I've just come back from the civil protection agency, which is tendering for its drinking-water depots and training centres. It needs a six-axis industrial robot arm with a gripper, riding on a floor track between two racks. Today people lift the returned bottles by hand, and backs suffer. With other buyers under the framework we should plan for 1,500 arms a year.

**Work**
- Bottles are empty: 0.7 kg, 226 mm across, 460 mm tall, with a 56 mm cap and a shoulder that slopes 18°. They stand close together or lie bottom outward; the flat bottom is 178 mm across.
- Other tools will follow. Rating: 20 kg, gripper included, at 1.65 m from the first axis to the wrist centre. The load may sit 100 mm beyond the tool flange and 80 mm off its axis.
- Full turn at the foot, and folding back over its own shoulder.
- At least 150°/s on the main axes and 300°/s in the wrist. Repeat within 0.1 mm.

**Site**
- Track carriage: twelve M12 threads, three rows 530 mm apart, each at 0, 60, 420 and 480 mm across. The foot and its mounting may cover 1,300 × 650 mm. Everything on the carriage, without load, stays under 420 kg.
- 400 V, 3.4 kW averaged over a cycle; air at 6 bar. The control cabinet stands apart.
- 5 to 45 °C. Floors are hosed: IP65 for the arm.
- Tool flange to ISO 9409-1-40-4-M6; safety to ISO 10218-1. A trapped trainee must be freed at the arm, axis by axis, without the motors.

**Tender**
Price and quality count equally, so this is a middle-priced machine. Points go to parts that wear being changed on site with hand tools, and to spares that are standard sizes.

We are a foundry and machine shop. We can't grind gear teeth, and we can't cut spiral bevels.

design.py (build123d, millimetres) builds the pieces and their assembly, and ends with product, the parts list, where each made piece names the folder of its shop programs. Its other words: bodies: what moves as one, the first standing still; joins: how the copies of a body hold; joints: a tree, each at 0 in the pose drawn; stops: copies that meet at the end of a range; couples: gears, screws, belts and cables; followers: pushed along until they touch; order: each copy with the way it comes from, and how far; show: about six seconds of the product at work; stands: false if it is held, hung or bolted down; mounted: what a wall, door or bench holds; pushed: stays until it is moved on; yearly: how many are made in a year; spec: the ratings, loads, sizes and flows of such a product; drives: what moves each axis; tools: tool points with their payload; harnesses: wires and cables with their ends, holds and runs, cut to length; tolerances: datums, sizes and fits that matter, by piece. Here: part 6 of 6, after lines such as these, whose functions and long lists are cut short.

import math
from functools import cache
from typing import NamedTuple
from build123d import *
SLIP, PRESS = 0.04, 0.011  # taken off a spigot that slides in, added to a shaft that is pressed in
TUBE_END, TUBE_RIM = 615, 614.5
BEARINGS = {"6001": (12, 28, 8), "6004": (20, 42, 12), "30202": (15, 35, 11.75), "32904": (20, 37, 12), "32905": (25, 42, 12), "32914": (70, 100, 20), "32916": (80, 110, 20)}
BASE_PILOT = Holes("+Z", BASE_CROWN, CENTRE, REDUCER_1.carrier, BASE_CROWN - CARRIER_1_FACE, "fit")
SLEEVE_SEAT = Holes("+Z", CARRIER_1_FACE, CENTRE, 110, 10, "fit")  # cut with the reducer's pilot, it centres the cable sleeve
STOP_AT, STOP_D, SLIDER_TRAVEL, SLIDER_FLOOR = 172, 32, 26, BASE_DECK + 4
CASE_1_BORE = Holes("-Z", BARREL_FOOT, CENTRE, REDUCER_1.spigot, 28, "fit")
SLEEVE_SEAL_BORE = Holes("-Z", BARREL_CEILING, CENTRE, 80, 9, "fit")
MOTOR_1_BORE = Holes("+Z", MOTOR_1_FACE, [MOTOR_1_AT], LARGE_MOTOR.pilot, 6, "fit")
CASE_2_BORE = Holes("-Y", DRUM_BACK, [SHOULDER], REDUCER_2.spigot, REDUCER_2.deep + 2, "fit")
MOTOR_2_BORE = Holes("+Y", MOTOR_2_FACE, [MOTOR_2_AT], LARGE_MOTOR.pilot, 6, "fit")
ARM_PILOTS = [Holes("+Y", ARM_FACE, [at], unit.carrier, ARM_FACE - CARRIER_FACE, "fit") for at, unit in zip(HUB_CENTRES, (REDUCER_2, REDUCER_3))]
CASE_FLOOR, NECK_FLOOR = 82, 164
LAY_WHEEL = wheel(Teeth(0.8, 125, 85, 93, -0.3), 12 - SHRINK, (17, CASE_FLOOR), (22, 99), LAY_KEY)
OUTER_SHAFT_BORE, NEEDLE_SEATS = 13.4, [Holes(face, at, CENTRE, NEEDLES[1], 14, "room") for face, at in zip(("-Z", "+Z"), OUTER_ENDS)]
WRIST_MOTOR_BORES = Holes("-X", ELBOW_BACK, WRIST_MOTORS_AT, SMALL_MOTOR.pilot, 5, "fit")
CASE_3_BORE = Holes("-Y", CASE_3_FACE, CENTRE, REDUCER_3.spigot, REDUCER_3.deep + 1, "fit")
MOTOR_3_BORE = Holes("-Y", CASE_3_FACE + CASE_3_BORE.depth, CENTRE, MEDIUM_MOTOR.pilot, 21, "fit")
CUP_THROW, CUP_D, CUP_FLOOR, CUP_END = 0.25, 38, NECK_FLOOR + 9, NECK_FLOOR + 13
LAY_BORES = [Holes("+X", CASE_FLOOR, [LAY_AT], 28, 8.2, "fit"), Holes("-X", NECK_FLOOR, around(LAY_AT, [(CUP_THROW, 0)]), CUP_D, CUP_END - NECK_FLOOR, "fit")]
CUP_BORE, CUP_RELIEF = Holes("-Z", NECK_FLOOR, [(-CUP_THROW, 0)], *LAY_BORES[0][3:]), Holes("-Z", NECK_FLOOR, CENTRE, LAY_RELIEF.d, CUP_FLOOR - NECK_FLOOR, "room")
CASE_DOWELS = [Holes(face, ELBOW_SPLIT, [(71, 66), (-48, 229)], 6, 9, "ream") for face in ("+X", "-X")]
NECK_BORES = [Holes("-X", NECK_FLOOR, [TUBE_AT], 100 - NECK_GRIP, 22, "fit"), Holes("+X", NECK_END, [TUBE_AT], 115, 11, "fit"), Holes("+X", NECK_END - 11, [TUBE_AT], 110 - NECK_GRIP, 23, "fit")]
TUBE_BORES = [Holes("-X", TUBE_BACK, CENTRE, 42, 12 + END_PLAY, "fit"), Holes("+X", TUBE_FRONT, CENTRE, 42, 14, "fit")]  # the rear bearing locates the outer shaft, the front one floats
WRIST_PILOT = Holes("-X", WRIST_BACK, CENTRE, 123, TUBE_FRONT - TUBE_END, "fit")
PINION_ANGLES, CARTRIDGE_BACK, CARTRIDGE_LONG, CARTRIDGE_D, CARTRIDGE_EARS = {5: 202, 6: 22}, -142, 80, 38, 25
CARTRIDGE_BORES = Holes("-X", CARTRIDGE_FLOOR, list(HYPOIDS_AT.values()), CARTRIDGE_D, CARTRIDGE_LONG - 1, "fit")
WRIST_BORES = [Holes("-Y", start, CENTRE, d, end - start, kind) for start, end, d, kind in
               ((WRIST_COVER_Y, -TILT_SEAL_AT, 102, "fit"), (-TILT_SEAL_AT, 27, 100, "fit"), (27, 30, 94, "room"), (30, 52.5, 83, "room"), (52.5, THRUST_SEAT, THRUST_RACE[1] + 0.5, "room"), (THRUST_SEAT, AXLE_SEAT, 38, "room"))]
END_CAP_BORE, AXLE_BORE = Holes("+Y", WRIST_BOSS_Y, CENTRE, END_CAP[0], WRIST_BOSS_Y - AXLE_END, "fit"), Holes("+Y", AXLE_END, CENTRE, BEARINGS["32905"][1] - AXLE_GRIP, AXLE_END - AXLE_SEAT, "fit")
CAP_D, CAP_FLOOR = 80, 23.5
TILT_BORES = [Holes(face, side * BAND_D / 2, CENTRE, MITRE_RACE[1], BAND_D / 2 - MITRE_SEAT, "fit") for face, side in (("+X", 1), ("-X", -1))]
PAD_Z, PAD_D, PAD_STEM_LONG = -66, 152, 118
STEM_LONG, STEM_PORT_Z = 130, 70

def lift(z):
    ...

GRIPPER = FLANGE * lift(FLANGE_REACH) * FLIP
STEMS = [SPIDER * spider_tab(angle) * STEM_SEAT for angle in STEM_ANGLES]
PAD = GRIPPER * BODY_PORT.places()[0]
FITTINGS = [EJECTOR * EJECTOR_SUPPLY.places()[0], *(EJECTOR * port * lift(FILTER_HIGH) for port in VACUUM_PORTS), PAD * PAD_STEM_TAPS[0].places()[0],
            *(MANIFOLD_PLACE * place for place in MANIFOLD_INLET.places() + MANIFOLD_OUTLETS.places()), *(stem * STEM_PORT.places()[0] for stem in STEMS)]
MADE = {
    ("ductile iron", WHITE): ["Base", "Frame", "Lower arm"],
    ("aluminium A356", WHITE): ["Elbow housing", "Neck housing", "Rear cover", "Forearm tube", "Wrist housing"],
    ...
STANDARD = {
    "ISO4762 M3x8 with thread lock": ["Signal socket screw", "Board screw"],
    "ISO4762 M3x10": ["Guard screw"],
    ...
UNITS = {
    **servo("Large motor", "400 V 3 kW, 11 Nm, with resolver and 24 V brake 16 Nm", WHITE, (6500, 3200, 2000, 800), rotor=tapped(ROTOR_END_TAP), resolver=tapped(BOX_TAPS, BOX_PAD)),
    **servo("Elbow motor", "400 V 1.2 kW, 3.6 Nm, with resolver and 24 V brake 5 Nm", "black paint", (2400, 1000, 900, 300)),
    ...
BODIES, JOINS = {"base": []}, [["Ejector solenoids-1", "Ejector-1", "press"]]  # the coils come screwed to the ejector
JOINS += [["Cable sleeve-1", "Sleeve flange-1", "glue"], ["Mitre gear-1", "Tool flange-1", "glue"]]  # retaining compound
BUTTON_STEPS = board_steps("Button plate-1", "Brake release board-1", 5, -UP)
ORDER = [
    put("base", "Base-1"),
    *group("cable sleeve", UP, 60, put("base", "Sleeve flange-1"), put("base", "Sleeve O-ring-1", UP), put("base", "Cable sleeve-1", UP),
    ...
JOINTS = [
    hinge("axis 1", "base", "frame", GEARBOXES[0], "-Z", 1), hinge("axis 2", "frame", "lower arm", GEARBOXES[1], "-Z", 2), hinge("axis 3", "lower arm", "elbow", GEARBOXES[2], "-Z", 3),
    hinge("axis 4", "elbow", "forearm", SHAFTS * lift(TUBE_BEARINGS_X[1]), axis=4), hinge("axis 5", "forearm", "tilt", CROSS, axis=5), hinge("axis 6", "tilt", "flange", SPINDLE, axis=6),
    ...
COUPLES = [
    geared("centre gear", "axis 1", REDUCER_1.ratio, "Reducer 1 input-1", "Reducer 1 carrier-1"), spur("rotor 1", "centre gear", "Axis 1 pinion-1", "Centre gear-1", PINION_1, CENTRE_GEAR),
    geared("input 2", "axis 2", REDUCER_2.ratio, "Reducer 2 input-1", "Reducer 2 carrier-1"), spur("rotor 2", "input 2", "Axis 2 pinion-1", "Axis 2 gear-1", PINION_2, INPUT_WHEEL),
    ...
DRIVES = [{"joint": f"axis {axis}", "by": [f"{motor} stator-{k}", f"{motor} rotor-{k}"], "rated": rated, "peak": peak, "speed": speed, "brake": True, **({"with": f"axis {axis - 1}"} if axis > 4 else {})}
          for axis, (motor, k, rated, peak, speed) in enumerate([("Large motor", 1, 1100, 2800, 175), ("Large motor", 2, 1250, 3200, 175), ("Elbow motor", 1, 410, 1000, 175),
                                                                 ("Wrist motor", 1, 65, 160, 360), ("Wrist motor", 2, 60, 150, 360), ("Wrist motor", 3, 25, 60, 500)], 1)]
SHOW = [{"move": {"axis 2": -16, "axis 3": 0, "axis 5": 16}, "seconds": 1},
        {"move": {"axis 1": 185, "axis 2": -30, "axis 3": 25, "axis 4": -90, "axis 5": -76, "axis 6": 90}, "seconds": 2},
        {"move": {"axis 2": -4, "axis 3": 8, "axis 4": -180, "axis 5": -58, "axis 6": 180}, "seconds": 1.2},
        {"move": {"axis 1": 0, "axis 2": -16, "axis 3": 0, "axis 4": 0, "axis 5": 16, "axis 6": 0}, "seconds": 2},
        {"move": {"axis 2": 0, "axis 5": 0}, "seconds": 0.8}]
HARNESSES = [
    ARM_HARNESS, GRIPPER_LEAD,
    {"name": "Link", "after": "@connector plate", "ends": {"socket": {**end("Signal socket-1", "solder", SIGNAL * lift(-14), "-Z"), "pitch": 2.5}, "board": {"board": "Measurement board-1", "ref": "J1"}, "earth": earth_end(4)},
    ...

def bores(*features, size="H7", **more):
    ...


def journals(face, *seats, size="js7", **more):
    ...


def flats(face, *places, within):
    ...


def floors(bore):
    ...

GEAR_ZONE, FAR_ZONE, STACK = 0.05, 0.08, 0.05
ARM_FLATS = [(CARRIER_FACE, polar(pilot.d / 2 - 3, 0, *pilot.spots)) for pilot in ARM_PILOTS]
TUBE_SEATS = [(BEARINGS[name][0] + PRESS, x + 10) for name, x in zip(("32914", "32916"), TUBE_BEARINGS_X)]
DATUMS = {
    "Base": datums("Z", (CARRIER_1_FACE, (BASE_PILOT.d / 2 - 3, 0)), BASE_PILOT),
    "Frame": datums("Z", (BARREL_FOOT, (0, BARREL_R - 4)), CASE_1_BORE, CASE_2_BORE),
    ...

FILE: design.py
FITS = {
    "Base": bores(BASE_PILOT) + bores(SLEEVE_SEAT, position=GEAR_ZONE),
    "Sleeve flange": journals("Z", (SLEEVE_SEAT.d - SLIP, 2.5)),
    "Frame": bores(CASE_1_BORE) + bores(MOTOR_1_BORE, SLEEVE_SEAL_BORE, CASE_2_BORE, MOTOR_2_BORE, position=FAR_ZONE),
    "Lower arm": bores(ARM_PILOTS[0]) + bores(ARM_PILOTS[1], position=0.1) + flats("Y", ARM_FLATS[1], within=0.05),
    "Elbow housing": bores(CASE_3_BORE, MOTOR_3_BORE._replace(depth=10), WRIST_MOTOR_BORES, LAY_BORES[0], CASE_DOWELS[0], position=GEAR_ZONE) + floors(LAY_BORES[0]),
    "Neck housing": bores(NECK_BORES[0], NECK_BORES[2], LAY_BORES[1], CASE_DOWELS[1], position=GEAR_ZONE) + floors(LAY_BORES[1]),
    "Eccentric cup": bores(CUP_BORE) + journals("Z", (CUP_D - SLIP, NECK_FLOOR + 4)) + floors(CUP_BORE) + flats("Z", (CUP_END, (12, 0)), within=STACK),
    "Lay pinion": flats("Z", *((z, (6.6, 0)) for z in (LAY_WHEEL.blank.outer[-1][1], NECK_FLOOR)), within=STACK),
    "Lay gear": flats("Z", *((z, (0, 7.5)) for _, z in LAY_WHEEL.blank.inner), within=STACK / 2),
    "Forearm tube": bores(*TUBE_BORES, position=GEAR_ZONE) + journals("X", *TUBE_SEATS, position=FAR_ZONE) + journals("X", (WRIST_PILOT.d - SLIP, TUBE_END + 1)),
    "Wrist housing": bores(WRIST_PILOT) + bores(WRIST_BORES[0]._replace(depth=10), AXLE_BORE, CARTRIDGE_BORES, position=GEAR_ZONE),
    "Pinion cartridge": journals("Z", (CARTRIDGE_D - SLIP, CARTRIDGE_LONG / 2)),
    "Wrist cover": journals("Z", (WRIST_BORES[0].d - SLIP, 1), (BEARINGS["32904"][0], 22)),
    "Tilt body": bores(*(bore._replace(depth=30) for bore in TILT_BORES)) + journals("Z", (CAP_D, CAP_FLOOR + 3), size="H7"),
    "Tilt cap": journals("Z", (CAP_D - SLIP / 2, CAP_FLOOR + 3)),
    "Outer shaft": bores(*NEEDLE_SEATS, size="JS7"),
}

product = {
    "name": "Six-axis industrial robot arm with vacuum gripper",
    "yearly": 1500,
    "pieces": {**{name: {"folder": name.lower().replace(" ", "_"), "material": material, "finish": finish} for (material, finish), names in MADE.items() for name in names},
               **{name: {"bought": size} for size, names in STANDARD.items() for name in names}, **UNITS},
    "bodies": BODIES,
    "joins": JOINS,
    "joints": JOINTS,
    "couples": COUPLES,
    "followers": [{"joint": "stop slider", "between": ["Stop slider-1", "Stop pin-1"], "pushed": True}],
    "stops": [{"joint": "stop slider", "at": end, "between": ["Stop slider-1", f"Stop buffer-{k}"]} for k, end in enumerate((-SLIDER_TRAVEL, SLIDER_TRAVEL), 1)],
    "drives": DRIVES,
    "tools": [{"on": "Tool flange-1", "at": GRIPPER.position, "payload_kg": 20}],
    "tolerances": {name: {"general": "ISO 2768-mK", "features": features, **({"datums": DATUMS[name]} if name in DATUMS else {})} for name, features in FITS.items()},
    "harnesses": HARNESSES,
    "order": ORDER,
    "show": SHOW,
    "stands": False,
    "mounted": ["Carriage plate-1"],
    "spec": {"grams": 272000 + 4000 + 100000, "volts": 400, "watts": 3400, "celsius": [5, 45],  # grams: the arm, and estimates for gripper and carriage plate
             "flows": [{"of": "air", "bar": 1, "in": (inlet * lift(8)).position, "out": (outlet * lift(8)).position, "bore": 2}
                       for inlet, outlet in ((FITTINGS[4], FITTINGS[5]), (FITTINGS[9], STEMS[0] * lift(STEM_LONG)), (FITTINGS[3], PAD * lift(PAD_STEM_LONG)))]},  # vacuum, some 0.7 bar under the room's air
}
